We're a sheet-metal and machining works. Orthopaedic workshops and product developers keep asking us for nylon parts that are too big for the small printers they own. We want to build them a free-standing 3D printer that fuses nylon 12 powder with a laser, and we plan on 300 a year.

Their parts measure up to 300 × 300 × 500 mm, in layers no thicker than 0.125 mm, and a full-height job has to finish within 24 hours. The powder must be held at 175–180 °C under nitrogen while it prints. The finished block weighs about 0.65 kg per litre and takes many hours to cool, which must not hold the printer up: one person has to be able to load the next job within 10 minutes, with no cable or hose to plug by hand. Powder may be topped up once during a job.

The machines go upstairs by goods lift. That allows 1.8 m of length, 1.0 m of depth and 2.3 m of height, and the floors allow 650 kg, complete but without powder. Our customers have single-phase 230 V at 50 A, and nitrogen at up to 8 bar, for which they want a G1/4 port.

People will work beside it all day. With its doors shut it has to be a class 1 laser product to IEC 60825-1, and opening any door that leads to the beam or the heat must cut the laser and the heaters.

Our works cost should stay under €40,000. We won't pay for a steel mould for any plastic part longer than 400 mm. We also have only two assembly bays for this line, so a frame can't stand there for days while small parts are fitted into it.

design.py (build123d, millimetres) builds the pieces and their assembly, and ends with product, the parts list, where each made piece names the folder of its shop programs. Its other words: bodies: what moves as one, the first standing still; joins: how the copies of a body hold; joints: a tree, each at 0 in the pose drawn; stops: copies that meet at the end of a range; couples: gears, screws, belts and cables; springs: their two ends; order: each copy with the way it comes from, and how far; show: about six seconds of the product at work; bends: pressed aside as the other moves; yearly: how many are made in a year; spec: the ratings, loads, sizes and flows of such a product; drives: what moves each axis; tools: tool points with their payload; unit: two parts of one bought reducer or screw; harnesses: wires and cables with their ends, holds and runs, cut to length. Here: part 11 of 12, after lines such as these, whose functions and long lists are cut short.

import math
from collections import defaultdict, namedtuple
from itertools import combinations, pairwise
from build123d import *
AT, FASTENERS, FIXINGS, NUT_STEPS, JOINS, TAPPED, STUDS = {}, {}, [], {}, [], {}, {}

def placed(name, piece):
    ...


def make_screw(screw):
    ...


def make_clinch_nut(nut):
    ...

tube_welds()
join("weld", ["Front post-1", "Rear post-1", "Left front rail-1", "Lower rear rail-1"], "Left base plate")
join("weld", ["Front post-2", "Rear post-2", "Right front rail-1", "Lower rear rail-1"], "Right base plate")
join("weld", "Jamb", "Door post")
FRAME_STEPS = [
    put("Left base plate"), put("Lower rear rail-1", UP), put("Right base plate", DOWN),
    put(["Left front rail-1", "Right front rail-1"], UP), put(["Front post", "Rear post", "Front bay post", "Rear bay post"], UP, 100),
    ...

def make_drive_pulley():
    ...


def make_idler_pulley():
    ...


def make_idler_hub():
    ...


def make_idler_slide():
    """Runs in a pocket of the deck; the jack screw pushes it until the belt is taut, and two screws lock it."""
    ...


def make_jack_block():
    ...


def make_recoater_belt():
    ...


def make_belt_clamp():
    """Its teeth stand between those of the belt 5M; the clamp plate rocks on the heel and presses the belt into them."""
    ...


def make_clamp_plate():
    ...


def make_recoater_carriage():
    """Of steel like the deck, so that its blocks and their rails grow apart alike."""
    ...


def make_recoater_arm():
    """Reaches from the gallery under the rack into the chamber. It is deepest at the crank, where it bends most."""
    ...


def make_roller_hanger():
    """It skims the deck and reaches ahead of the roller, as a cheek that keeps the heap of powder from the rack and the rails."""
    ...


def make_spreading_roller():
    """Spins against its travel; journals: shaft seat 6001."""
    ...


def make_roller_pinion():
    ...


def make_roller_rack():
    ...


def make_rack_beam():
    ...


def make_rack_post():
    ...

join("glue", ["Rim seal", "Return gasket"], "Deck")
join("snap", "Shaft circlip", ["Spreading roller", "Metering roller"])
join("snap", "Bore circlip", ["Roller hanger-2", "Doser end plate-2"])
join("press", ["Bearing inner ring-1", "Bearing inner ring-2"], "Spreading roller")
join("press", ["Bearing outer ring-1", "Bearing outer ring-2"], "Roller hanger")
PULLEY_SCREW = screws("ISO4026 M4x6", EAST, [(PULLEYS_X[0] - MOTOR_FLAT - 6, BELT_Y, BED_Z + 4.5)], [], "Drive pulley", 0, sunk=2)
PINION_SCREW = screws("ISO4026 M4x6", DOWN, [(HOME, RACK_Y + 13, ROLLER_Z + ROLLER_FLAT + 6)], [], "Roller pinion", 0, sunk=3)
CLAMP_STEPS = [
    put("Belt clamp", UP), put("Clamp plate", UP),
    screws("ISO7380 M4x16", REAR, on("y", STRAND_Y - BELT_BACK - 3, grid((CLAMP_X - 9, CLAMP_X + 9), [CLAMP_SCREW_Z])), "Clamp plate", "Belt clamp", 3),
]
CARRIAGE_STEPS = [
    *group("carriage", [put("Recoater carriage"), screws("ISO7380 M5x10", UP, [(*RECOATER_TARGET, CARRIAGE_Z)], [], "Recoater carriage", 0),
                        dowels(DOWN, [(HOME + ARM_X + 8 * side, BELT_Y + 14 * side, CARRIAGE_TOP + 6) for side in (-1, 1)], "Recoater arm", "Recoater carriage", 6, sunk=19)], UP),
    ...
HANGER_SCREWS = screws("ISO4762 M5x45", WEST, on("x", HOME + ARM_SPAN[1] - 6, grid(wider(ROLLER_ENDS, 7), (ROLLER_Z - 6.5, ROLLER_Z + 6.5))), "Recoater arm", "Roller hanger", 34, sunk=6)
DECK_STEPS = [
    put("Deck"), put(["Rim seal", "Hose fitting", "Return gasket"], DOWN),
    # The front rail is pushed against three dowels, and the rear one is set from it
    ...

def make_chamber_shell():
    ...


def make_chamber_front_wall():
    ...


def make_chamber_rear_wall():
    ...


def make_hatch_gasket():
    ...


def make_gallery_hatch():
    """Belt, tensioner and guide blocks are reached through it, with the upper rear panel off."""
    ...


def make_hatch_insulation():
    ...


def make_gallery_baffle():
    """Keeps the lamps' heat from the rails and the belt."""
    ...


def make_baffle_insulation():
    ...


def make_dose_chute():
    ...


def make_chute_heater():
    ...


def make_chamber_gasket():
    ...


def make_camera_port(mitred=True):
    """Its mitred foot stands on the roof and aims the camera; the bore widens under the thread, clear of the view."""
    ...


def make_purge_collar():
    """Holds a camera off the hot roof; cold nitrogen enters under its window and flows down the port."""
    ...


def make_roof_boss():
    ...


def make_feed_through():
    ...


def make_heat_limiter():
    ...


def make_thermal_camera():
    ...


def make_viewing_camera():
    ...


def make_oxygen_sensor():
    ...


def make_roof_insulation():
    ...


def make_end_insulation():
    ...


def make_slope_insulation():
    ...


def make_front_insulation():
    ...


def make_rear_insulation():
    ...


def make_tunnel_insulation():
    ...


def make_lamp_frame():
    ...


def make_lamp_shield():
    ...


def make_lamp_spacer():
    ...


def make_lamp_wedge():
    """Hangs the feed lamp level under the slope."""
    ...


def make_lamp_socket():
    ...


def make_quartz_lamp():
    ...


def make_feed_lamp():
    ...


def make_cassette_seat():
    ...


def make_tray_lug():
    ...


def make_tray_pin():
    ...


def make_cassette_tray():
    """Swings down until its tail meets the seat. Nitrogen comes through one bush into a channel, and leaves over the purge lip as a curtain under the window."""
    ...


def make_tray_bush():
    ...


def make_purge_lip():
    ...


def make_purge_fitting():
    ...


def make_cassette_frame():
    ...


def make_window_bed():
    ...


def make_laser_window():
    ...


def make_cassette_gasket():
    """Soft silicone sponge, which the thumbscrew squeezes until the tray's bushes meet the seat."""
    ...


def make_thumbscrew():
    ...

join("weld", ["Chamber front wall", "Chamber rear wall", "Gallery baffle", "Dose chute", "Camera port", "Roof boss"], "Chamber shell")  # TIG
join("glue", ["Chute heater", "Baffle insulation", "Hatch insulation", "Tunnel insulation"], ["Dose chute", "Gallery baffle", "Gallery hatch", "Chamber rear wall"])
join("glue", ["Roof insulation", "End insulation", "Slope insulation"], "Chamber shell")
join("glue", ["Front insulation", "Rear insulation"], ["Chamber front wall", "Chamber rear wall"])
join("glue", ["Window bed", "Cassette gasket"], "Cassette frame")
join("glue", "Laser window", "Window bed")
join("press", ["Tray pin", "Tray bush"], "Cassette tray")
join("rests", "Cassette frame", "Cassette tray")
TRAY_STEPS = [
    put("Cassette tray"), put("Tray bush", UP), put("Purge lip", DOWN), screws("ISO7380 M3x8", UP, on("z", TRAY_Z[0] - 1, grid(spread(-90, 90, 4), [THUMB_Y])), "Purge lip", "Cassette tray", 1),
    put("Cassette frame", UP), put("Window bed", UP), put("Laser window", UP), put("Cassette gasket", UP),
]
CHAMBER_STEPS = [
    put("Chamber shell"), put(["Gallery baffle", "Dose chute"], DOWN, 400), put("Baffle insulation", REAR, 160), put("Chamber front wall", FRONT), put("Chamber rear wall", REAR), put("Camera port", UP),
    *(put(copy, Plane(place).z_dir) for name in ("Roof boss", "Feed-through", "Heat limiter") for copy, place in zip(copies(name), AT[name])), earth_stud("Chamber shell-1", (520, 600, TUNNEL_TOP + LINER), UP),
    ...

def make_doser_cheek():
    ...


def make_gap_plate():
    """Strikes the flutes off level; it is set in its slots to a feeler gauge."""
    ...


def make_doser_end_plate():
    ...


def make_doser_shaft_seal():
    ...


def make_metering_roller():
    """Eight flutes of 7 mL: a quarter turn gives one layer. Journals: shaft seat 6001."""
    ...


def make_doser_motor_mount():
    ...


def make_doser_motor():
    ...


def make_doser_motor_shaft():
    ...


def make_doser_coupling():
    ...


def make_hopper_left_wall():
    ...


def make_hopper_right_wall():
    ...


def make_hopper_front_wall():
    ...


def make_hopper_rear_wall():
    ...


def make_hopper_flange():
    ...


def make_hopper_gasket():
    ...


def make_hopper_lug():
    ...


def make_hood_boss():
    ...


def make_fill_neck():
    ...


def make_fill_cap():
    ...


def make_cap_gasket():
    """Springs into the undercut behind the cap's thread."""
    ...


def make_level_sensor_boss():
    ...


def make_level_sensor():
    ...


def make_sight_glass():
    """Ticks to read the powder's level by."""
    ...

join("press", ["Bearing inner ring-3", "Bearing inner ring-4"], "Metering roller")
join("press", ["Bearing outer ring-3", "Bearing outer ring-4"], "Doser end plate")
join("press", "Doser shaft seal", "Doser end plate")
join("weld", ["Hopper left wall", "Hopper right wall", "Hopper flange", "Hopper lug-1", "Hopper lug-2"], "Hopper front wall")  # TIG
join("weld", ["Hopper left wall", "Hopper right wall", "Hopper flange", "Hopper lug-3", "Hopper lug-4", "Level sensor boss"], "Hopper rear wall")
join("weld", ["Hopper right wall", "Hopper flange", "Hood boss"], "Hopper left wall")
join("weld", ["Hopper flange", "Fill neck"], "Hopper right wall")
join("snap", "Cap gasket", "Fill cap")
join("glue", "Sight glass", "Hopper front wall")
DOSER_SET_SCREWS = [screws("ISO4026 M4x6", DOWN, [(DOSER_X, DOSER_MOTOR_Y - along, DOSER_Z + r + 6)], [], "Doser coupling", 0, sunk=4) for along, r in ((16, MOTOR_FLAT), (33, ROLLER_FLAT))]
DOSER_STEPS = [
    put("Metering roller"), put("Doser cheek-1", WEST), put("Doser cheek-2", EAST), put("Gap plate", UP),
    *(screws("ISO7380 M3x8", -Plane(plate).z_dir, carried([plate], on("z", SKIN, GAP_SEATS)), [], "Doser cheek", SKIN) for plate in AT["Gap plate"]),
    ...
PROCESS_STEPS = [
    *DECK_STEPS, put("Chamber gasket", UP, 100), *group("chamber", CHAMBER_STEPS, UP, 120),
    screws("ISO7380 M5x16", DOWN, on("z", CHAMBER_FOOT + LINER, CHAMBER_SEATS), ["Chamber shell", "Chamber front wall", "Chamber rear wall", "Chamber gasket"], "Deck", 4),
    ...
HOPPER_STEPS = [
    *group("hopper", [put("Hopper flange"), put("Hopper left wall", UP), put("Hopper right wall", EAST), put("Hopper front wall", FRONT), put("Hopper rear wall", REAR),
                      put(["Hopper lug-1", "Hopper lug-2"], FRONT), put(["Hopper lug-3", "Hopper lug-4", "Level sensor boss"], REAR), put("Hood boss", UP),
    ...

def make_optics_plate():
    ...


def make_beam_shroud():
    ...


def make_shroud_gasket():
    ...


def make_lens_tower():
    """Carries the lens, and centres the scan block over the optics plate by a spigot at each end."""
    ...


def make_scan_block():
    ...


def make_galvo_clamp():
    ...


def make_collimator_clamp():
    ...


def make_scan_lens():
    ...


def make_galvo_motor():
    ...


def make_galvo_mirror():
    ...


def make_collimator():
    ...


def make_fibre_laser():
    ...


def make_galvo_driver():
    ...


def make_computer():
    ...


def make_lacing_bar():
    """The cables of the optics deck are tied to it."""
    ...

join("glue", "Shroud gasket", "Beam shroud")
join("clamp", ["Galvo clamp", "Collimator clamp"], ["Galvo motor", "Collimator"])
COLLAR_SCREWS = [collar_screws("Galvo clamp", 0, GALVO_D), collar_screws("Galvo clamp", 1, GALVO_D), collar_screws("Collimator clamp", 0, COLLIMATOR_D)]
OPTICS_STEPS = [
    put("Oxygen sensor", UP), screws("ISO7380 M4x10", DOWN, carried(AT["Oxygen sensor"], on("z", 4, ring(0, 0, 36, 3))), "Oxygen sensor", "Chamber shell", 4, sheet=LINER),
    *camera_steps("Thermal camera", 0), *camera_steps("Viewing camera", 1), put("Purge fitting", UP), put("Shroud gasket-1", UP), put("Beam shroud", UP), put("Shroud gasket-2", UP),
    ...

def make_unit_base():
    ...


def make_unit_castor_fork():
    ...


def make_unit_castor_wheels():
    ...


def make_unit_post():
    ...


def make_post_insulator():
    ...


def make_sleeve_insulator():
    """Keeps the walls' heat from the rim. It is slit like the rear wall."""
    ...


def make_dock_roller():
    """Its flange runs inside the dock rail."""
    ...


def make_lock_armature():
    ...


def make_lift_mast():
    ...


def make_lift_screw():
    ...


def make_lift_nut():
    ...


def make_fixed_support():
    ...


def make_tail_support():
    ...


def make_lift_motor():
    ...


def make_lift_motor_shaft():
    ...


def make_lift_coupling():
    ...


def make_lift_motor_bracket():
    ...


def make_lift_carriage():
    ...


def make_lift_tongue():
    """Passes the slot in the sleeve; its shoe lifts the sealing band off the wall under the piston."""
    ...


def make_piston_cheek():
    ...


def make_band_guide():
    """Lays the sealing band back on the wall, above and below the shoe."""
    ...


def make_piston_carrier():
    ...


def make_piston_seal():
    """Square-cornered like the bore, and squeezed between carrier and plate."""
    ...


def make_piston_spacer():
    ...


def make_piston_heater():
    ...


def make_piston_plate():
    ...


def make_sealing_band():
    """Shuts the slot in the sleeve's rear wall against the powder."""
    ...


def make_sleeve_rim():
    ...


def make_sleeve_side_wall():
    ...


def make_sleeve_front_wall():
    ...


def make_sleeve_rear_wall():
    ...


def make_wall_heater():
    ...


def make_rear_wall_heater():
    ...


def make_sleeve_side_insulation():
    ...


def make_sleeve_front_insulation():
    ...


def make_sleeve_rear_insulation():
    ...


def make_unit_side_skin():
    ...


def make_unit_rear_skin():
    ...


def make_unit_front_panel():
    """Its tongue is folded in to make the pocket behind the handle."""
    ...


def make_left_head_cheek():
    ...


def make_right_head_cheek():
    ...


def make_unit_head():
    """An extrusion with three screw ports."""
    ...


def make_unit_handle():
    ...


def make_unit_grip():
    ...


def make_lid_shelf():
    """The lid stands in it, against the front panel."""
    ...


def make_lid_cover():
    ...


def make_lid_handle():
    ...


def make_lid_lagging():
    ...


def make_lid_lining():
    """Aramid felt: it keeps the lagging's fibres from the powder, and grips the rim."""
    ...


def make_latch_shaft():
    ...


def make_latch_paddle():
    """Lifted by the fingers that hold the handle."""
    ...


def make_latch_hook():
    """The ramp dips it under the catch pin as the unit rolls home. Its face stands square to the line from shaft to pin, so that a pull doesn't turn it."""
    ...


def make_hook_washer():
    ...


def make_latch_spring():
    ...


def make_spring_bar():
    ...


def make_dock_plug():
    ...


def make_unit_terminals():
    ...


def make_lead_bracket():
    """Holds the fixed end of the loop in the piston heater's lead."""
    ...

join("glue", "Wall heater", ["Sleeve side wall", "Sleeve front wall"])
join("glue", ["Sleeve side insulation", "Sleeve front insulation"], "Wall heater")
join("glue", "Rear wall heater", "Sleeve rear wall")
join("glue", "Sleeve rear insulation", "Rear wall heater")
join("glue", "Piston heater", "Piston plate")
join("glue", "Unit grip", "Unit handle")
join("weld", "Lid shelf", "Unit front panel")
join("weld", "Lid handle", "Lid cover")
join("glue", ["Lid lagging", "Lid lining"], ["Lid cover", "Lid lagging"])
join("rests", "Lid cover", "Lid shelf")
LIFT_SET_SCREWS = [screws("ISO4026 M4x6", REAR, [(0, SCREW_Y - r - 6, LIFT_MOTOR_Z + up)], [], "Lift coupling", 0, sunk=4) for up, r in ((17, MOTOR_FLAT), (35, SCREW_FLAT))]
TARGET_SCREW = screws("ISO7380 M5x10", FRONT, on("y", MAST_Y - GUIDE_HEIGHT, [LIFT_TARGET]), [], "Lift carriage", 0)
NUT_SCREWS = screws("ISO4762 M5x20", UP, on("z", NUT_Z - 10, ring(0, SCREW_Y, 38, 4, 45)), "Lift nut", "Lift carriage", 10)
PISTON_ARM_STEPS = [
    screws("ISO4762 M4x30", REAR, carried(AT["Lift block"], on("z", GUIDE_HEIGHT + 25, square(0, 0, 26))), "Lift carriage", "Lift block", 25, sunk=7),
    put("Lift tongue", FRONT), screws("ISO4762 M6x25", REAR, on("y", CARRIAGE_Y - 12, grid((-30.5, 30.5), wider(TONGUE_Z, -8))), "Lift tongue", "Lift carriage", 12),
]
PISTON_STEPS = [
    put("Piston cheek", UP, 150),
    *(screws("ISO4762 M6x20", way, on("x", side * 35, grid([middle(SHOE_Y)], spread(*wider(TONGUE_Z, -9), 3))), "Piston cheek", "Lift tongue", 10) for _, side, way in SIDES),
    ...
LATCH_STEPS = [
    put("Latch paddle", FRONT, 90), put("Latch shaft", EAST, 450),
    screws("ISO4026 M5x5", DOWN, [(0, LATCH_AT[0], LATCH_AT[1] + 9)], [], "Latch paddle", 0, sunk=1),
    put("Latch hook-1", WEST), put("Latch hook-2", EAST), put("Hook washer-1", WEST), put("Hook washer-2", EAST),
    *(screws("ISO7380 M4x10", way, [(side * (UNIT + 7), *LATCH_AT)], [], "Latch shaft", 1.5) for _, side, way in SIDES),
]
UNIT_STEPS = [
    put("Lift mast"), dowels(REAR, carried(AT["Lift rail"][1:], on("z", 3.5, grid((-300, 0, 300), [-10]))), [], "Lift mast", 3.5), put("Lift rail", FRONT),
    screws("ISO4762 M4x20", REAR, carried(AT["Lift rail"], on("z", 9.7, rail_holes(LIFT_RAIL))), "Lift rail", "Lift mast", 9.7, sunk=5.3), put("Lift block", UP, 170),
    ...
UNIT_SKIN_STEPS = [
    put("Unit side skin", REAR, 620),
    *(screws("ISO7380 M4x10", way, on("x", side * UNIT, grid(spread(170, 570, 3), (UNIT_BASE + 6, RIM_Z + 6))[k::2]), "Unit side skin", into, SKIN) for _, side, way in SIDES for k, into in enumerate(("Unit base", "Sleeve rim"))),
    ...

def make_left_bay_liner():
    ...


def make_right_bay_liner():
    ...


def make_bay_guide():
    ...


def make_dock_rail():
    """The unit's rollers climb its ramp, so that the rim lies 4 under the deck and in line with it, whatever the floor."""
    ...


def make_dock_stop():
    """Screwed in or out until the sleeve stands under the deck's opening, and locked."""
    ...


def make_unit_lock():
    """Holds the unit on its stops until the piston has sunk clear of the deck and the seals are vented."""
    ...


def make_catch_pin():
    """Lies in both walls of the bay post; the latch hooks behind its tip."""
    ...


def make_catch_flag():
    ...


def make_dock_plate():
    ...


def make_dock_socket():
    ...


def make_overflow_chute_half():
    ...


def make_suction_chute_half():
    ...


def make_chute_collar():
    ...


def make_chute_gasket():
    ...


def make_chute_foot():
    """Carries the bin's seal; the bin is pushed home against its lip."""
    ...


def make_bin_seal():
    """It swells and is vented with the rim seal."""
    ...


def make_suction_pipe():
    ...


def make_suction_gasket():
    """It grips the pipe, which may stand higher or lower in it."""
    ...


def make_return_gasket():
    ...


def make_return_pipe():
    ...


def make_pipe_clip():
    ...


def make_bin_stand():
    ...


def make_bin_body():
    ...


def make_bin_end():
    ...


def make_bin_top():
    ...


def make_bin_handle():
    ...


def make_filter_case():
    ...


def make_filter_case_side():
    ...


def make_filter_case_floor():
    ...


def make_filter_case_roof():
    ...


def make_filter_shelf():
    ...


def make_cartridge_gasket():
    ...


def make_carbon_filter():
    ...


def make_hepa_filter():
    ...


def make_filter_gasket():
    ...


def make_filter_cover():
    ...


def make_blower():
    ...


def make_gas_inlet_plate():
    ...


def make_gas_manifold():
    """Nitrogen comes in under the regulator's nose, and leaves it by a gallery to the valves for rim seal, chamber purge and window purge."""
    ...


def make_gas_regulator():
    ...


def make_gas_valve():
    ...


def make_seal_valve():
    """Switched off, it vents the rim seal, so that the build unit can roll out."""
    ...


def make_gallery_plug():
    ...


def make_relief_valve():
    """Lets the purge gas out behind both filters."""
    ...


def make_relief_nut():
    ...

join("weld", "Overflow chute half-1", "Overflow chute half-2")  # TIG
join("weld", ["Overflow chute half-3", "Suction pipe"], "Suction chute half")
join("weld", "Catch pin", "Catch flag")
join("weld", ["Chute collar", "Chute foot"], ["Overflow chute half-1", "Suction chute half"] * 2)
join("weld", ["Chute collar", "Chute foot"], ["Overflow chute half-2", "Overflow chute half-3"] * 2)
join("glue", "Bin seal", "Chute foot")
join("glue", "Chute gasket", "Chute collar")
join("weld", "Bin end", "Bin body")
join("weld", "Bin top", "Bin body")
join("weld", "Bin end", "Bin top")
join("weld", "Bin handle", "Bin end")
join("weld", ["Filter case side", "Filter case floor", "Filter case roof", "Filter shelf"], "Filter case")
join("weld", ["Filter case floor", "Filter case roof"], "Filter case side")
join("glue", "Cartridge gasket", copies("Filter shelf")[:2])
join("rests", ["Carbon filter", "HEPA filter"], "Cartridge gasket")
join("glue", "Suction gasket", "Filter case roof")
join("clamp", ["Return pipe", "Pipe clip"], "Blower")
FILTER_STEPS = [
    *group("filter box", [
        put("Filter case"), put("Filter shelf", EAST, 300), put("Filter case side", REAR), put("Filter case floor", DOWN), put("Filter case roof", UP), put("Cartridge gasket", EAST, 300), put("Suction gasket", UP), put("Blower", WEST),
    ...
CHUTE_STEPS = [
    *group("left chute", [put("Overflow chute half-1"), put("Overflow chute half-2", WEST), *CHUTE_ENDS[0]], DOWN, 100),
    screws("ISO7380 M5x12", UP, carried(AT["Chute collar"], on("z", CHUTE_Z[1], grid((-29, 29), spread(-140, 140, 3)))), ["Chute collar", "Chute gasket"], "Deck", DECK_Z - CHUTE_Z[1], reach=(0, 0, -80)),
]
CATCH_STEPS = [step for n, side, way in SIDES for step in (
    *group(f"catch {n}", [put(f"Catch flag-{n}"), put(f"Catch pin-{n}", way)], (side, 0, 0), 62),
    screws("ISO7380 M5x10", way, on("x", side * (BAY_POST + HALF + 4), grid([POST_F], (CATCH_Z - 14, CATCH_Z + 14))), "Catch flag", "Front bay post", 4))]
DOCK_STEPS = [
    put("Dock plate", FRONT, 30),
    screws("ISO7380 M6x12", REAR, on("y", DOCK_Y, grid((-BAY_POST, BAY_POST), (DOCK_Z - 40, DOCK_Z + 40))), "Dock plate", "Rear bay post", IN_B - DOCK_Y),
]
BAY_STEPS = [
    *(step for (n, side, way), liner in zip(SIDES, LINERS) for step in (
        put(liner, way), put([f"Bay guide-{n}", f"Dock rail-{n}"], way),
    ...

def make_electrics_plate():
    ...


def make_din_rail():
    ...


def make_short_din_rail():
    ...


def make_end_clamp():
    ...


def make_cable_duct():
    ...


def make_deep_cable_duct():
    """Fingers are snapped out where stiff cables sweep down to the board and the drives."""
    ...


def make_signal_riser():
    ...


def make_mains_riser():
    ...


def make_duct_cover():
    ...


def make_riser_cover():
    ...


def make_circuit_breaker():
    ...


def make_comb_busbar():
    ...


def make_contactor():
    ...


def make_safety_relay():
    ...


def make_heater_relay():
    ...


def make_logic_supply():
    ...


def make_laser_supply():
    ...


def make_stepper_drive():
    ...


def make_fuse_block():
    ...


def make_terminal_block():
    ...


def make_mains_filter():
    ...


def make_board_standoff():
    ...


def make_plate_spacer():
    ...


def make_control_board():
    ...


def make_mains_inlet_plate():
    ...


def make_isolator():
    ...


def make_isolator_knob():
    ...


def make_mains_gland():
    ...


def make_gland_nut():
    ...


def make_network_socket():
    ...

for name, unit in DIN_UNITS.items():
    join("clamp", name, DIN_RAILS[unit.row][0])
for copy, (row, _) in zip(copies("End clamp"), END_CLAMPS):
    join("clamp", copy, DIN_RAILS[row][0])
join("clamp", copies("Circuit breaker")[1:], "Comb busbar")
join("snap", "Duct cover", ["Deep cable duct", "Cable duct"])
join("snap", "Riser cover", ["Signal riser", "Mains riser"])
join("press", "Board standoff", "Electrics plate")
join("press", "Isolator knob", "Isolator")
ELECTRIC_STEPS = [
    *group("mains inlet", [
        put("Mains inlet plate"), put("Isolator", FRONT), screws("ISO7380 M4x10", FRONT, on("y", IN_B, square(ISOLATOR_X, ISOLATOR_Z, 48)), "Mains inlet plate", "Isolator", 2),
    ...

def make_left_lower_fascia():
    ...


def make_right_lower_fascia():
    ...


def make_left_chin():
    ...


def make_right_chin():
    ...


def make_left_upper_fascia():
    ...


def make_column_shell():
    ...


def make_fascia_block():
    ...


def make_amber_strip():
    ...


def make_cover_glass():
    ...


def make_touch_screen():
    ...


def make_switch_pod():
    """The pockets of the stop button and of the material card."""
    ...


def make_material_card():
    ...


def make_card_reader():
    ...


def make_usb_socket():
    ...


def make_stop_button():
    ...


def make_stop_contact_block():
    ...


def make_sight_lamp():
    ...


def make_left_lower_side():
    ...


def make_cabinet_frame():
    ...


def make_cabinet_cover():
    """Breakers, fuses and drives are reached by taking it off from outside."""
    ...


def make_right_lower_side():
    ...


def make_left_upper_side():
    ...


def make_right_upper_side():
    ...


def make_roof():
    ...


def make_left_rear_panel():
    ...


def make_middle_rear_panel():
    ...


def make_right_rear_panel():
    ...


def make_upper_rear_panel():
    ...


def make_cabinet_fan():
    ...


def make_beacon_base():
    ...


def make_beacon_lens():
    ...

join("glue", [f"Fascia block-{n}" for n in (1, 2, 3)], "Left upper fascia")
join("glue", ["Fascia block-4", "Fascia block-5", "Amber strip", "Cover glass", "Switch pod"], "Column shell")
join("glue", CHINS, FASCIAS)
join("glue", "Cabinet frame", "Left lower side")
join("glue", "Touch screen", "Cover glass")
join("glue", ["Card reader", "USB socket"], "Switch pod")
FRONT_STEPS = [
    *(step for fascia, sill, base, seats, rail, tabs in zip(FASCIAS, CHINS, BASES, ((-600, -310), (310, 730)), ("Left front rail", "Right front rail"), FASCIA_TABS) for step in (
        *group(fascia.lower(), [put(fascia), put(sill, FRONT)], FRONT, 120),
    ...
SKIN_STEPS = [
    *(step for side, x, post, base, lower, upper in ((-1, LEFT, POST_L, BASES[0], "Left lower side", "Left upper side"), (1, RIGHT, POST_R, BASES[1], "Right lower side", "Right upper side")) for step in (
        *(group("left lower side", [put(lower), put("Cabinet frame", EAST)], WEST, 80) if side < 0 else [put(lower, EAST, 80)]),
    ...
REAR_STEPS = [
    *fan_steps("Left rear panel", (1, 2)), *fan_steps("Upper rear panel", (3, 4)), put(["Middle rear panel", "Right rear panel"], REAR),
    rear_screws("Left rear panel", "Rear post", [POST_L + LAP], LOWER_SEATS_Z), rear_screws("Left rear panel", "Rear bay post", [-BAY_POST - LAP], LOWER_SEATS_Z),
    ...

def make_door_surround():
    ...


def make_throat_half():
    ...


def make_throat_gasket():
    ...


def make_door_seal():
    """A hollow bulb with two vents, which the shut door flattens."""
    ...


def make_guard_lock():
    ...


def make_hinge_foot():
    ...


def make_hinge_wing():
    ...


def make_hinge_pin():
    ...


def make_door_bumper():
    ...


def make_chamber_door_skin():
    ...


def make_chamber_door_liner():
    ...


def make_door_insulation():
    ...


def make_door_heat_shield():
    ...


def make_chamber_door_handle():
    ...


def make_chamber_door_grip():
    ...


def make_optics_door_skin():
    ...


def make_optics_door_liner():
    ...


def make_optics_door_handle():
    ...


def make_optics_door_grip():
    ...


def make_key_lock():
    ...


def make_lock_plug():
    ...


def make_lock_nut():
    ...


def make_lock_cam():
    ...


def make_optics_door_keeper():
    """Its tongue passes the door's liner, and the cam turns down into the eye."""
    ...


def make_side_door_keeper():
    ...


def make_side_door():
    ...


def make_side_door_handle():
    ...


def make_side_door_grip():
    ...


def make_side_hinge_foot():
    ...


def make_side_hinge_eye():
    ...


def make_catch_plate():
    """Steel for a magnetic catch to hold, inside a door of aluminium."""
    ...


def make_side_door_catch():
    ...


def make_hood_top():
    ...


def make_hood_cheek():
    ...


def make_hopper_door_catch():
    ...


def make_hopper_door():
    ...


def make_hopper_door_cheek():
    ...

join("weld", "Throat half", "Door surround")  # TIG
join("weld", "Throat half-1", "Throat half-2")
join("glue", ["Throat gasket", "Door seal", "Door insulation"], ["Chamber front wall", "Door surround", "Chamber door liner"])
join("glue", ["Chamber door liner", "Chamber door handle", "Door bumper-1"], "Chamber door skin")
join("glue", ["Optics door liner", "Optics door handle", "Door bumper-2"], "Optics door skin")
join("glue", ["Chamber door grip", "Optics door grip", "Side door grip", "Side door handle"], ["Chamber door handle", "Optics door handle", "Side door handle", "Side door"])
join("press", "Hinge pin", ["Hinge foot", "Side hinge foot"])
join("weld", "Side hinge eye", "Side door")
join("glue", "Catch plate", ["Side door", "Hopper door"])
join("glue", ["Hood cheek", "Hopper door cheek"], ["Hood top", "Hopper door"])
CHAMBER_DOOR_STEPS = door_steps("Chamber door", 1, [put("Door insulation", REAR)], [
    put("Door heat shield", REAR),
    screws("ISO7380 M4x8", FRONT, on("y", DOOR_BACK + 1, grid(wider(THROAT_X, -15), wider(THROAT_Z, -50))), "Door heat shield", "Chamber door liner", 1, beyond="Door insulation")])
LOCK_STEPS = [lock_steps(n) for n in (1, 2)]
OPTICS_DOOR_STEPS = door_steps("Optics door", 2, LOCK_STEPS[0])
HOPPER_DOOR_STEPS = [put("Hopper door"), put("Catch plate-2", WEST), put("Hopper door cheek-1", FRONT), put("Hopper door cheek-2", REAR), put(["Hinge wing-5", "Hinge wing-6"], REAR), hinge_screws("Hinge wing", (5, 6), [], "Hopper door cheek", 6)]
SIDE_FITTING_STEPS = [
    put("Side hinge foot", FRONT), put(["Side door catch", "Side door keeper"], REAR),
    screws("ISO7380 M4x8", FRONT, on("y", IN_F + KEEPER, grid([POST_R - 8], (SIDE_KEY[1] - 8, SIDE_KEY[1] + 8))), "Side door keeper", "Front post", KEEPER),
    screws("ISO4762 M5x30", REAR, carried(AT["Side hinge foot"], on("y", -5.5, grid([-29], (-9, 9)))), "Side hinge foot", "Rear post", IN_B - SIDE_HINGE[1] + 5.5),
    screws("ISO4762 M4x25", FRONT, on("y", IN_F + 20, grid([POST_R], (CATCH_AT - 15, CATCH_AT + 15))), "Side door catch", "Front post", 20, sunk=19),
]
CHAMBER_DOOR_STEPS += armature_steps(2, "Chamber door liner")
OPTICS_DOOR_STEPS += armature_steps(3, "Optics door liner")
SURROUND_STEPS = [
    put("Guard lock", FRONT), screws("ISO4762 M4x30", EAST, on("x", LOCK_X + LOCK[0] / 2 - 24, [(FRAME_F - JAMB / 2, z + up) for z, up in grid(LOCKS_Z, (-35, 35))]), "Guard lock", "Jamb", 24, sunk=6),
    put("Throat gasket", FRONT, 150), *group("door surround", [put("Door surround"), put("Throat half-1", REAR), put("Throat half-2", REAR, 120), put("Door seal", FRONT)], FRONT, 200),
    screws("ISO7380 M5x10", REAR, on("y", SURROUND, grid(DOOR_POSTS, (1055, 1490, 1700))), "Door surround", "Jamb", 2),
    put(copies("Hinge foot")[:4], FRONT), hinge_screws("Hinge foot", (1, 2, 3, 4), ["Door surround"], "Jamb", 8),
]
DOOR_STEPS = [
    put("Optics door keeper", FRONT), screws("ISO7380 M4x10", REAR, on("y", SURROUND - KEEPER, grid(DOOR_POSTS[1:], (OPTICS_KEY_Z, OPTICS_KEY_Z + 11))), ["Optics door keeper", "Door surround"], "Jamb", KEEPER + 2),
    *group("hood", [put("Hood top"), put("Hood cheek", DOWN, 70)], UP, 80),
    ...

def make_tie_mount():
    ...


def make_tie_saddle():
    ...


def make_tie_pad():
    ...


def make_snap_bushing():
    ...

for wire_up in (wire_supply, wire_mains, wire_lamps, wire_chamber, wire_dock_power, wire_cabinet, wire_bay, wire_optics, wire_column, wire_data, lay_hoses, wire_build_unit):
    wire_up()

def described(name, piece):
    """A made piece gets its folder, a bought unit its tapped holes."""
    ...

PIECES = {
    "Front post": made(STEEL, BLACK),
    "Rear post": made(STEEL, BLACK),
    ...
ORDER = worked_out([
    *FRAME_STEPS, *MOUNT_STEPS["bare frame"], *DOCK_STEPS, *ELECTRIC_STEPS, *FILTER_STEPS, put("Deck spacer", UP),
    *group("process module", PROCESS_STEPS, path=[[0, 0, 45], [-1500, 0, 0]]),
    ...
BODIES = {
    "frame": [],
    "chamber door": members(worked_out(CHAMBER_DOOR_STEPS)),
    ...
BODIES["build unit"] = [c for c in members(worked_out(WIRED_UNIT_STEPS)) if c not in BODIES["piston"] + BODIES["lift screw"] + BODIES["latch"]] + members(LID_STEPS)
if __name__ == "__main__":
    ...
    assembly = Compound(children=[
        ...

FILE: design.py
        *placed("Drive pulley", make_drive_pulley()),  # Drive pulley
        *placed("Idler pulley", make_idler_pulley()),  # Idler pulley
        *placed("Idler hub", make_idler_hub()),  # Idler hub
        *placed("Idler slide", make_idler_slide()),  # Idler slide
        *placed("Jack block", make_jack_block()),  # Jack block
        *placed("Recoater belt", make_recoater_belt()),  # Recoater belt
        *placed("Belt clamp", make_belt_clamp()),  # Belt clamp
        *placed("Clamp plate", make_clamp_plate()),  # Clamp plate
        *placed("Recoater carriage", make_recoater_carriage()),  # Recoater carriage
        *placed("Recoater arm", make_recoater_arm()),  # Recoater arm
        *placed("Roller hanger", make_roller_hanger()),  # Roller hanger
        *placed("Spreading roller", make_spreading_roller()),  # Spreading roller
        *placed("Roller pinion", make_roller_pinion()),  # Roller pinion
        *placed("Roller rack", make_roller_rack()),  # Roller rack
        *placed("Rack beam", make_rack_beam()),  # Rack beam
        *placed("Rack post", make_rack_post()),  # Rack post
        *placed("Chamber shell", make_chamber_shell()),  # Chamber shell
        *placed("Chamber front wall", make_chamber_front_wall()),  # Chamber front wall
        *placed("Chamber rear wall", make_chamber_rear_wall()),  # Chamber rear wall
        *placed("Hatch gasket", make_hatch_gasket()),  # Hatch gasket
        *placed("Gallery hatch", make_gallery_hatch()),  # Gallery hatch
        *placed("Gallery baffle", make_gallery_baffle()),  # Gallery baffle
        *placed("Dose chute", make_dose_chute()),  # Dose chute
        *placed("Chute heater", make_chute_heater()),  # Chute heater
        *placed("Chamber gasket", make_chamber_gasket()),  # Chamber gasket
        *placed("Camera port", make_camera_port()),  # Camera port
        *placed("Purge collar", make_purge_collar()),  # Purge collar
        *placed("Roof boss", make_roof_boss()),  # Roof boss
        *placed("Feed-through", make_feed_through()),  # Feed-through
        *placed("Heat limiter", make_heat_limiter()),  # Heat limiter
        *placed("Thermal camera", make_thermal_camera()),  # Thermal camera
        *placed("Viewing camera", make_viewing_camera()),  # Viewing camera
        *placed("Oxygen sensor", make_oxygen_sensor()),  # Oxygen sensor
        *placed("Roof insulation", make_roof_insulation()),  # Roof insulation
        *placed("End insulation", make_end_insulation()),  # End insulation
        *placed("Slope insulation", make_slope_insulation()),  # Slope insulation
        *placed("Front insulation", make_front_insulation()),  # Front insulation
        *placed("Rear insulation", make_rear_insulation()),  # Rear insulation
        *placed("Tunnel insulation", make_tunnel_insulation()),  # Tunnel insulation
        *placed("Hatch insulation", make_hatch_insulation()),  # Hatch insulation
        *placed("Baffle insulation", make_baffle_insulation()),  # Baffle insulation
        *placed("Lamp frame", make_lamp_frame()),  # Lamp frame
        *placed("Lamp shield", make_lamp_shield()),  # Lamp shield
        *placed("Lamp spacer", make_lamp_spacer()),  # Lamp spacer
        *placed("Lamp wedge", make_lamp_wedge()),  # Lamp wedge
        *placed("Lamp socket", make_lamp_socket()),  # Lamp socket
        *placed("Quartz lamp", make_quartz_lamp()),  # Quartz lamp
        *placed("Feed lamp", make_feed_lamp()),  # Feed lamp
        *placed("Cassette seat", make_cassette_seat()),  # Cassette seat
        *placed("Tray lug", make_tray_lug()),  # Tray lug
        *placed("Tray pin", make_tray_pin()),  # Tray pin
        *placed("Cassette tray", make_cassette_tray()),  # Cassette tray
        *placed("Tray bush", make_tray_bush()),  # Tray bush
        *placed("Purge lip", make_purge_lip()),  # Purge lip
        *placed("Purge fitting", make_purge_fitting()),  # Purge fitting
        *placed("Cassette frame", make_cassette_frame()),  # Cassette frame
        *placed("Window bed", make_window_bed()),  # Window bed
        *placed("Laser window", make_laser_window()),  # Laser window
        *placed("Cassette gasket", make_cassette_gasket()),  # Cassette gasket
        *placed("Thumbscrew", make_thumbscrew()),  # Thumbscrew
        *placed("Doser cheek", make_doser_cheek()),  # Doser cheek
        *placed("Gap plate", make_gap_plate()),  # Gap plate
        *placed("Doser end plate", make_doser_end_plate()),  # Doser end plate
        *placed("Doser shaft seal", make_doser_shaft_seal()),  # Doser shaft seal

        *placed("Metering roller", make_metering_roller()),  # Metering roller
        *placed("Doser motor mount", make_doser_motor_mount()),  # Doser motor mount
        *placed("Doser motor", make_doser_motor()),  # Doser motor
        *placed("Doser motor shaft", make_doser_motor_shaft()),  # Doser motor shaft
        *placed("Doser coupling", make_doser_coupling()),  # Doser coupling
        *placed("Hopper left wall", make_hopper_left_wall()),  # Hopper left wall
        *placed("Hopper right wall", make_hopper_right_wall()),  # Hopper right wall
        *placed("Hopper front wall", make_hopper_front_wall()),  # Hopper front wall
        *placed("Hopper rear wall", make_hopper_rear_wall()),  # Hopper rear wall
        *placed("Hopper flange", make_hopper_flange()),  # Hopper flange
        *placed("Hopper gasket", make_hopper_gasket()),  # Hopper gasket
        *placed("Hopper lug", make_hopper_lug()),  # Hopper lug
        *placed("Hood boss", make_hood_boss()),  # Hood boss
        *placed("Fill neck", make_fill_neck()),  # Fill neck
        *placed("Fill cap", make_fill_cap()),  # Fill cap
        *placed("Cap gasket", make_cap_gasket()),  # Cap gasket
        *placed("Level sensor boss", make_level_sensor_boss()),  # Level sensor boss
        *placed("Level sensor", make_level_sensor()),  # Level sensor
        *placed("Sight glass", make_sight_glass()),  # Sight glass
        *placed("Optics plate", make_optics_plate()),  # Optics plate
        *placed("Beam shroud", make_beam_shroud()),  # Beam shroud
        *placed("Shroud gasket", make_shroud_gasket()),  # Shroud gasket
        *placed("Lens tower", make_lens_tower()),  # Lens tower
        *placed("Scan block", make_scan_block()),  # Scan block
        *placed("Galvo clamp", make_galvo_clamp()),  # Galvo clamp
        *placed("Collimator clamp", make_collimator_clamp()),  # Collimator clamp
        *placed("Scan lens", make_scan_lens()),  # Scan lens
        *placed("Galvo motor", make_galvo_motor()),  # Galvo motor
        *placed("Galvo mirror", make_galvo_mirror()),  # Galvo mirror
        *placed("Collimator", make_collimator()),  # Collimator
        *placed("Fibre laser", make_fibre_laser()),  # Fibre laser
        *placed("Galvo driver", make_galvo_driver()),  # Galvo driver
        *placed("Computer", make_computer()),  # Computer
        *placed("Lacing bar", make_lacing_bar()),  # Lacing bar
        *placed("Unit base", make_unit_base()),  # Unit base
        *placed("Unit castor fork", make_unit_castor_fork()),  # Unit castor fork
        *placed("Unit castor wheels", make_unit_castor_wheels()),  # Unit castor wheels
        *placed("Unit post", make_unit_post()),  # Unit post
        *placed("Post insulator", make_post_insulator()),  # Post insulator
        *placed("Sleeve insulator", make_sleeve_insulator()),  # Sleeve insulator
        *placed("Dock roller", make_dock_roller()),  # Dock roller
        *placed("Lock armature", make_lock_armature()),  # Lock armature
        *placed("Lift mast", make_lift_mast()),  # Lift mast
        *placed("Lift screw", make_lift_screw()),  # Lift screw
        *placed("Lift nut", make_lift_nut()),  # Lift nut
        *placed("Fixed support", make_fixed_support()),  # Fixed support
        *placed("Tail support", make_tail_support()),  # Tail support
        *placed("Lift motor", make_lift_motor()),  # Lift motor
        *placed("Lift motor shaft", make_lift_motor_shaft()),  # Lift motor shaft
        *placed("Lift coupling", make_lift_coupling()),  # Lift coupling
        *placed("Lift motor bracket", make_lift_motor_bracket()),  # Lift motor bracket
        *placed("Lift carriage", make_lift_carriage()),  # Lift carriage
        *placed("Lift tongue", make_lift_tongue()),  # Lift tongue
        *placed("Piston cheek", make_piston_cheek()),  # Piston cheek
        *placed("Band guide", make_band_guide()),  # Band guide
        *placed("Piston carrier", make_piston_carrier()),  # Piston carrier
        *placed("Piston seal", make_piston_seal()),  # Piston seal
        *placed("Piston spacer", make_piston_spacer()),  # Piston spacer
        *placed("Piston heater", make_piston_heater()),  # Piston heater
        *placed("Piston plate", make_piston_plate()),  # Piston plate
        *placed("Sealing band", make_sealing_band()),  # Sealing band
        *placed("Sleeve rim", make_sleeve_rim()),  # Sleeve rim
        *placed("Sleeve side wall", make_sleeve_side_wall()),  # Sleeve side wall
        *placed("Sleeve front wall", make_sleeve_front_wall()),  # Sleeve front wall
        *placed("Sleeve rear wall", make_sleeve_rear_wall()),  # Sleeve rear wall
        *placed("Wall heater", make_wall_heater()),  # Wall heater
        *placed("Rear wall heater", make_rear_wall_heater()),  # Rear wall heater
        *placed("Sleeve side insulation", make_sleeve_side_insulation()),  # Sleeve side insulation
        *placed("Sleeve front insulation", make_sleeve_front_insulation()),  # Sleeve front insulation
        *placed("Sleeve rear insulation", make_sleeve_rear_insulation()),  # Sleeve rear insulation
        *placed("Unit side skin", make_unit_side_skin()),  # Unit side skin
        *placed("Unit rear skin", make_unit_rear_skin()),  # Unit rear skin
        *placed("Unit front panel", make_unit_front_panel()),  # Unit front panel
        *placed("Left head cheek", make_left_head_cheek()),  # Left head cheek
        *placed("Right head cheek", make_right_head_cheek()),  # Right head cheek
        *placed("Unit head", make_unit_head()),  # Unit head
        *placed("Unit handle", make_unit_handle()),  # Unit handle
        *placed("Unit grip", make_unit_grip()),  # Unit grip
        *placed("Lid shelf", make_lid_shelf()),  # Lid shelf
        *placed("Lid cover", make_lid_cover()),  # Lid cover
        *placed("Lid handle", make_lid_handle()),  # Lid handle
        *placed("Lid lagging", make_lid_lagging()),  # Lid lagging
        *placed("Lid lining", make_lid_lining()),  # Lid lining
        *placed("Latch shaft", make_latch_shaft()),  # Latch shaft
        *placed("Latch paddle", make_latch_paddle()),  # Latch paddle
        *placed("Latch hook", make_latch_hook()),  # Latch hook
        *placed("Hook washer", make_hook_washer()),  # Hook washer
        *placed("Latch spring", make_latch_spring()),  # Latch spring
        *placed("Spring bar", make_spring_bar()),  # Spring bar
        *placed("Dock plug", make_dock_plug()),  # Dock plug
        *placed("Unit terminals", make_unit_terminals()),  # Unit terminals
        *placed("Lead bracket", make_lead_bracket()),  # Lead bracket
        *placed("Left bay liner", make_left_bay_liner()),  # Left bay liner
        *placed("Right bay liner", make_right_bay_liner()),  # Right bay liner
        *placed("Bay guide", make_bay_guide()),  # Bay guide
        *placed("Dock rail", make_dock_rail()),  # Dock rail
        *placed("Dock stop", make_dock_stop()),  # Dock stop
        *placed("Unit lock", make_unit_lock()),  # Unit lock
        *placed("Catch pin", make_catch_pin()),  # Catch pin
        *placed("Catch flag", make_catch_flag()),  # Catch flag
        *placed("Dock plate", make_dock_plate()),  # Dock plate
        *placed("Dock socket", make_dock_socket()),  # Dock socket
        *placed("Overflow chute half", make_overflow_chute_half()),  # Overflow chute half
        *placed("Suction chute half", make_suction_chute_half()),  # Suction chute half
        *placed("Chute collar", make_chute_collar()),  # Chute collar
        *placed("Chute gasket", make_chute_gasket()),  # Chute gasket
        *placed("Chute foot", make_chute_foot()),  # Chute foot
        *placed("Bin seal", make_bin_seal()),  # Bin seal
        *placed("Suction pipe", make_suction_pipe()),  # Suction pipe
        *placed("Suction gasket", make_suction_gasket()),  # Suction gasket
        *placed("Return gasket", make_return_gasket()),  # Return gasket
        *placed("Return pipe", make_return_pipe()),  # Return pipe
        *placed("Pipe clip", make_pipe_clip()),  # Pipe clip
        *placed("Bin stand", make_bin_stand()),  # Bin stand
        *placed("Bin body", make_bin_body()),  # Bin body
        *placed("Bin end", make_bin_end()),  # Bin end
        *placed("Bin top", make_bin_top()),  # Bin top
        *placed("Bin handle", make_bin_handle()),  # Bin handle
        *placed("Filter case", make_filter_case()),  # Filter case
        *placed("Filter case side", make_filter_case_side()),  # Filter case side
        *placed("Filter case floor", make_filter_case_floor()),  # Filter case floor
        *placed("Filter case roof", make_filter_case_roof()),  # Filter case roof
        *placed("Filter shelf", make_filter_shelf()),  # Filter shelf
        *placed("Cartridge gasket", make_cartridge_gasket()),  # Cartridge gasket
        *placed("Carbon filter", make_carbon_filter()),  # Carbon filter
        *placed("HEPA filter", make_hepa_filter()),  # HEPA filter
        *placed("Filter gasket", make_filter_gasket()),  # Filter gasket
        *placed("Filter cover", make_filter_cover()),  # Filter cover
        *placed("Blower", make_blower()),  # Blower
        *placed("Gas inlet plate", make_gas_inlet_plate()),  # Gas inlet plate
        *placed("Gas manifold", make_gas_manifold()),  # Gas manifold
        *placed("Gas regulator", make_gas_regulator()),  # Gas regulator
        *placed("Gas valve", make_gas_valve()),  # Gas valve
        *placed("Seal valve", make_seal_valve()),  # Seal valve
        *placed("Gallery plug", make_gallery_plug()),  # Gallery plug
        *placed("Relief valve", make_relief_valve()),  # Relief valve
        *placed("Relief nut", make_relief_nut()),  # Relief nut
        *placed("Electrics plate", make_electrics_plate()),  # Electrics plate
        *placed("DIN rail", make_din_rail()),  # DIN rail
        *placed("Short DIN rail", make_short_din_rail()),  # Short DIN rail
        *placed("End clamp", make_end_clamp()),  # End clamp
        *placed("Cable duct", make_cable_duct()),  # Cable duct
        *placed("Deep cable duct", make_deep_cable_duct()),  # Deep cable duct
        *placed("Signal riser", make_signal_riser()),  # Signal riser
        *placed("Mains riser", make_mains_riser()),  # Mains riser
        *placed("Duct cover", make_duct_cover()),  # Duct cover
        *placed("Riser cover", make_riser_cover()),  # Riser cover
        *placed("Circuit breaker", make_circuit_breaker()),  # Circuit breaker
        *placed("Comb busbar", make_comb_busbar()),  # Comb busbar
        *placed("Contactor", make_contactor()),  # Contactor
        *placed("Safety relay", make_safety_relay()),  # Safety relay
        *placed("Heater relay", make_heater_relay()),  # Heater relay
        *placed("Logic supply", make_logic_supply()),  # Logic supply
        *placed("Laser supply", make_laser_supply()),  # Laser supply
        *placed("Stepper drive", make_stepper_drive()),  # Stepper drive
        *placed("Fuse block", make_fuse_block()),  # Fuse block
        *placed("Terminal block", make_terminal_block()),  # Terminal block
        *placed("Mains filter", make_mains_filter()),  # Mains filter
        *placed("Board standoff", make_board_standoff()),  # Board standoff
        *placed("Plate spacer", make_plate_spacer()),  # Plate spacer
        *placed("Control board", make_control_board()),  # Control board
        *placed("Mains inlet plate", make_mains_inlet_plate()),  # Mains inlet plate
        *placed("Isolator", make_isolator()),  # Isolator
        *placed("Isolator knob", make_isolator_knob()),  # Isolator knob
        *placed("Mains gland", make_mains_gland()),  # Mains gland
        *placed("Gland nut", make_gland_nut()),  # Gland nut
        *placed("Network socket", make_network_socket()),  # Network socket
        *placed("Left lower fascia", make_left_lower_fascia()),  # Left lower fascia
        *placed("Right lower fascia", make_right_lower_fascia()),  # Right lower fascia
        *placed("Left chin", make_left_chin()),  # Left chin
        *placed("Right chin", make_right_chin()),  # Right chin
        *placed("Left upper fascia", make_left_upper_fascia()),  # Left upper fascia
        *placed("Column shell", make_column_shell()),  # Column shell
        *placed("Fascia block", make_fascia_block()),  # Fascia block
        *placed("Amber strip", make_amber_strip()),  # Amber strip
        *placed("Cover glass", make_cover_glass()),  # Cover glass
        *placed("Touch screen", make_touch_screen()),  # Touch screen
        *placed("Switch pod", make_switch_pod()),  # Switch pod
        *placed("Material card", make_material_card()),  # Material card
        *placed("Card reader", make_card_reader()),  # Card reader
        *placed("USB socket", make_usb_socket()),  # USB socket
        *placed("Stop button", make_stop_button()),  # Stop button
        *placed("Stop contact block", make_stop_contact_block()),  # Stop contact block
        *placed("Sight lamp", make_sight_lamp()),  # Sight lamp
        *placed("Left lower side", make_left_lower_side()),  # Left lower side
        *placed("Cabinet frame", make_cabinet_frame()),  # Cabinet frame
        *placed("Cabinet cover", make_cabinet_cover()),  # Cabinet cover
        *placed("Right lower side", make_right_lower_side()),  # Right lower side
        *placed("Left upper side", make_left_upper_side()),  # Left upper side
        *placed("Right upper side", make_right_upper_side()),  # Right upper side
        *placed("Roof", make_roof()),  # Roof
        *placed("Left rear panel", make_left_rear_panel()),  # Left rear panel
        *placed("Middle rear panel", make_middle_rear_panel()),  # Middle rear panel
        *placed("Right rear panel", make_right_rear_panel()),  # Right rear panel
        *placed("Upper rear panel", make_upper_rear_panel()),  # Upper rear panel
        *placed("Cabinet fan", make_cabinet_fan()),  # Cabinet fan
        *placed("Beacon base", make_beacon_base()),  # Beacon base
        *placed("Beacon lens", make_beacon_lens()),  # Beacon lens
        *placed("Door surround", make_door_surround()),  # Door surround
        *placed("Throat half", make_throat_half()),  # Throat half
        *placed("Throat gasket", make_throat_gasket()),  # Throat gasket
        *placed("Door seal", make_door_seal()),  # Door seal
        *placed("Guard lock", make_guard_lock()),  # Guard lock
        *placed("Hinge foot", make_hinge_foot()),  # Hinge foot
        *placed("Hinge wing", make_hinge_wing()),  # Hinge wing
        *placed("Hinge pin", make_hinge_pin()),  # Hinge pin
        *placed("Door bumper", make_door_bumper()),  # Door bumper
        *placed("Chamber door skin", make_chamber_door_skin()),  # Chamber door skin
        *placed("Chamber door liner", make_chamber_door_liner()),  # Chamber door liner
        *placed("Door insulation", make_door_insulation()),  # Door insulation
        *placed("Door heat shield", make_door_heat_shield()),  # Door heat shield
        *placed("Chamber door handle", make_chamber_door_handle()),  # Chamber door handle
        *placed("Chamber door grip", make_chamber_door_grip()),  # Chamber door grip
        *placed("Optics door skin", make_optics_door_skin()),  # Optics door skin
        *placed("Optics door liner", make_optics_door_liner()),  # Optics door liner
        *placed("Optics door handle", make_optics_door_handle()),  # Optics door handle
        *placed("Optics door grip", make_optics_door_grip()),  # Optics door grip
        *placed("Key lock", make_key_lock()),  # Key lock
        *placed("Lock plug", make_lock_plug()),  # Lock plug
        *placed("Lock nut", make_lock_nut()),  # Lock nut
        *placed("Lock cam", make_lock_cam()),  # Lock cam
        *placed("Optics door keeper", make_optics_door_keeper()),  # Optics door keeper
        *placed("Side door keeper", make_side_door_keeper()),  # Side door keeper
        *placed("Side door", make_side_door()),  # Side door
        *placed("Side door handle", make_side_door_handle()),  # Side door handle
        *placed("Side door grip", make_side_door_grip()),  # Side door grip
        *placed("Side hinge foot", make_side_hinge_foot()),  # Side hinge foot
        *placed("Side hinge eye", make_side_hinge_eye()),  # Side hinge eye
        *placed("Catch plate", make_catch_plate()),  # Catch plate
        *placed("Side door catch", make_side_door_catch()),  # Side door catch
        *placed("Hood top", make_hood_top()),  # Hood top
        *placed("Hood cheek", make_hood_cheek()),  # Hood cheek
        *placed("Hopper door catch", make_hopper_door_catch()),  # Hopper door catch
        *placed("Hopper door", make_hopper_door()),  # Hopper door
        *placed("Hopper door cheek", make_hopper_door_cheek()),  # Hopper door cheek
        *placed("Tie mount", make_tie_mount()),  # Tie mount
        *placed("Tie saddle", make_tie_saddle()),  # Tie saddle
        *placed("Tie pad", make_tie_pad()),  # Tie pad
        *placed("Snap bushing", make_snap_bushing()),  # Snap bushing
        *placed("Button screw M3x8", make_screw("ISO7380 M3x8")),  # Button screw M3x8
        *placed("Button screw M4x10", make_screw("ISO7380 M4x10")),  # Button screw M4x10
        *placed("Button screw M4x12", make_screw("ISO7380 M4x12")),  # Button screw M4x12
        *placed("Button screw M4x16", make_screw("ISO7380 M4x16")),  # Button screw M4x16
        *placed("Button screw M4x8", make_screw("ISO7380 M4x8")),  # Button screw M4x8
        *placed("Button screw M5x10", make_screw("ISO7380 M5x10")),  # Button screw M5x10
        *placed("Button screw M5x12", make_screw("ISO7380 M5x12")),  # Button screw M5x12
        *placed("Button screw M5x16", make_screw("ISO7380 M5x16")),  # Button screw M5x16
        *placed("Button screw M6x12", make_screw("ISO7380 M6x12")),  # Button screw M6x12
        *placed("Button screw M6x16", make_screw("ISO7380 M6x16")),  # Button screw M6x16
        *placed("Button screw M6x25", make_screw("ISO7380 M6x25")),  # Button screw M6x25
        *placed("Button screw M8x12", make_screw("ISO7380 M8x12")),  # Button screw M8x12
        *placed("Cap screw M3x10", make_screw("ISO4762 M3x10")),  # Cap screw M3x10
        *placed("Cap screw M4x10", make_screw("ISO4762 M4x10")),  # Cap screw M4x10
        *placed("Cap screw M4x12", make_screw("ISO4762 M4x12")),  # Cap screw M4x12
        *placed("Cap screw M4x16", make_screw("ISO4762 M4x16")),  # Cap screw M4x16
        *placed("Cap screw M4x20", make_screw("ISO4762 M4x20")),  # Cap screw M4x20
        *placed("Cap screw M4x25", make_screw("ISO4762 M4x25")),  # Cap screw M4x25
        *placed("Cap screw M4x30", make_screw("ISO4762 M4x30")),  # Cap screw M4x30
        *placed("Cap screw M4x60", make_screw("ISO4762 M4x60")),  # Cap screw M4x60
        *placed("Cap screw M5x12", make_screw("ISO4762 M5x12")),  # Cap screw M5x12
        *placed("Cap screw M5x16", make_screw("ISO4762 M5x16")),  # Cap screw M5x16
        *placed("Cap screw M5x20", make_screw("ISO4762 M5x20")),  # Cap screw M5x20
        *placed("Cap screw M5x30", make_screw("ISO4762 M5x30")),  # Cap screw M5x30
        *placed("Cap screw M5x35", make_screw("ISO4762 M5x35")),  # Cap screw M5x35
        *placed("Cap screw M5x45", make_screw("ISO4762 M5x45")),  # Cap screw M5x45
        *placed("Cap screw M6x20", make_screw("ISO4762 M6x20")),  # Cap screw M6x20
        *placed("Cap screw M6x25", make_screw("ISO4762 M6x25")),  # Cap screw M6x25
        *placed("Cap screw M6x35", make_screw("ISO4762 M6x35")),  # Cap screw M6x35
        *placed("Cap screw M6x45", make_screw("ISO4762 M6x45")),  # Cap screw M6x45
        *placed("Cap screw M6x80", make_screw("ISO4762 M6x80")),  # Cap screw M6x80
        *placed("Cap screw M6x90", make_screw("ISO4762 M6x90")),  # Cap screw M6x90
        *placed("Cap screw M8x45", make_screw("ISO4762 M8x45")),  # Cap screw M8x45
        *placed("Clinch nut M4", make_clinch_nut("CLINCH M4")),  # Clinch nut M4
        *placed("Clinch nut M5", make_clinch_nut("CLINCH M5")),  # Clinch nut M5
        *placed("Hex bolt M5x16", make_screw("ISO4017 M5x16")),  # Hex bolt M5x16
        *placed("Set screw M4x16", make_screw("ISO4026 M4x16")),  # Set screw M4x16
        *placed("Set screw M4x6", make_screw("ISO4026 M4x6")),  # Set screw M4x6
        *placed("Set screw M5x5", make_screw("ISO4026 M5x5")),  # Set screw M5x5
        *placed("Tapping screw 2.9x9.5", make_screw("TAPPING 2.9x9.5")),  # Tapping screw 2.9x9.5
    ])

product = {
    "name": "Large-format powder laser sintering printer",
    "yearly": 300,
    "pieces": {**{name: described(name, piece) for name, piece in PIECES.items()}, **{name: {"bought": standard} for name, standard in FASTENERS.items()}},
    "bodies": BODIES,

    "joins": JOINS,
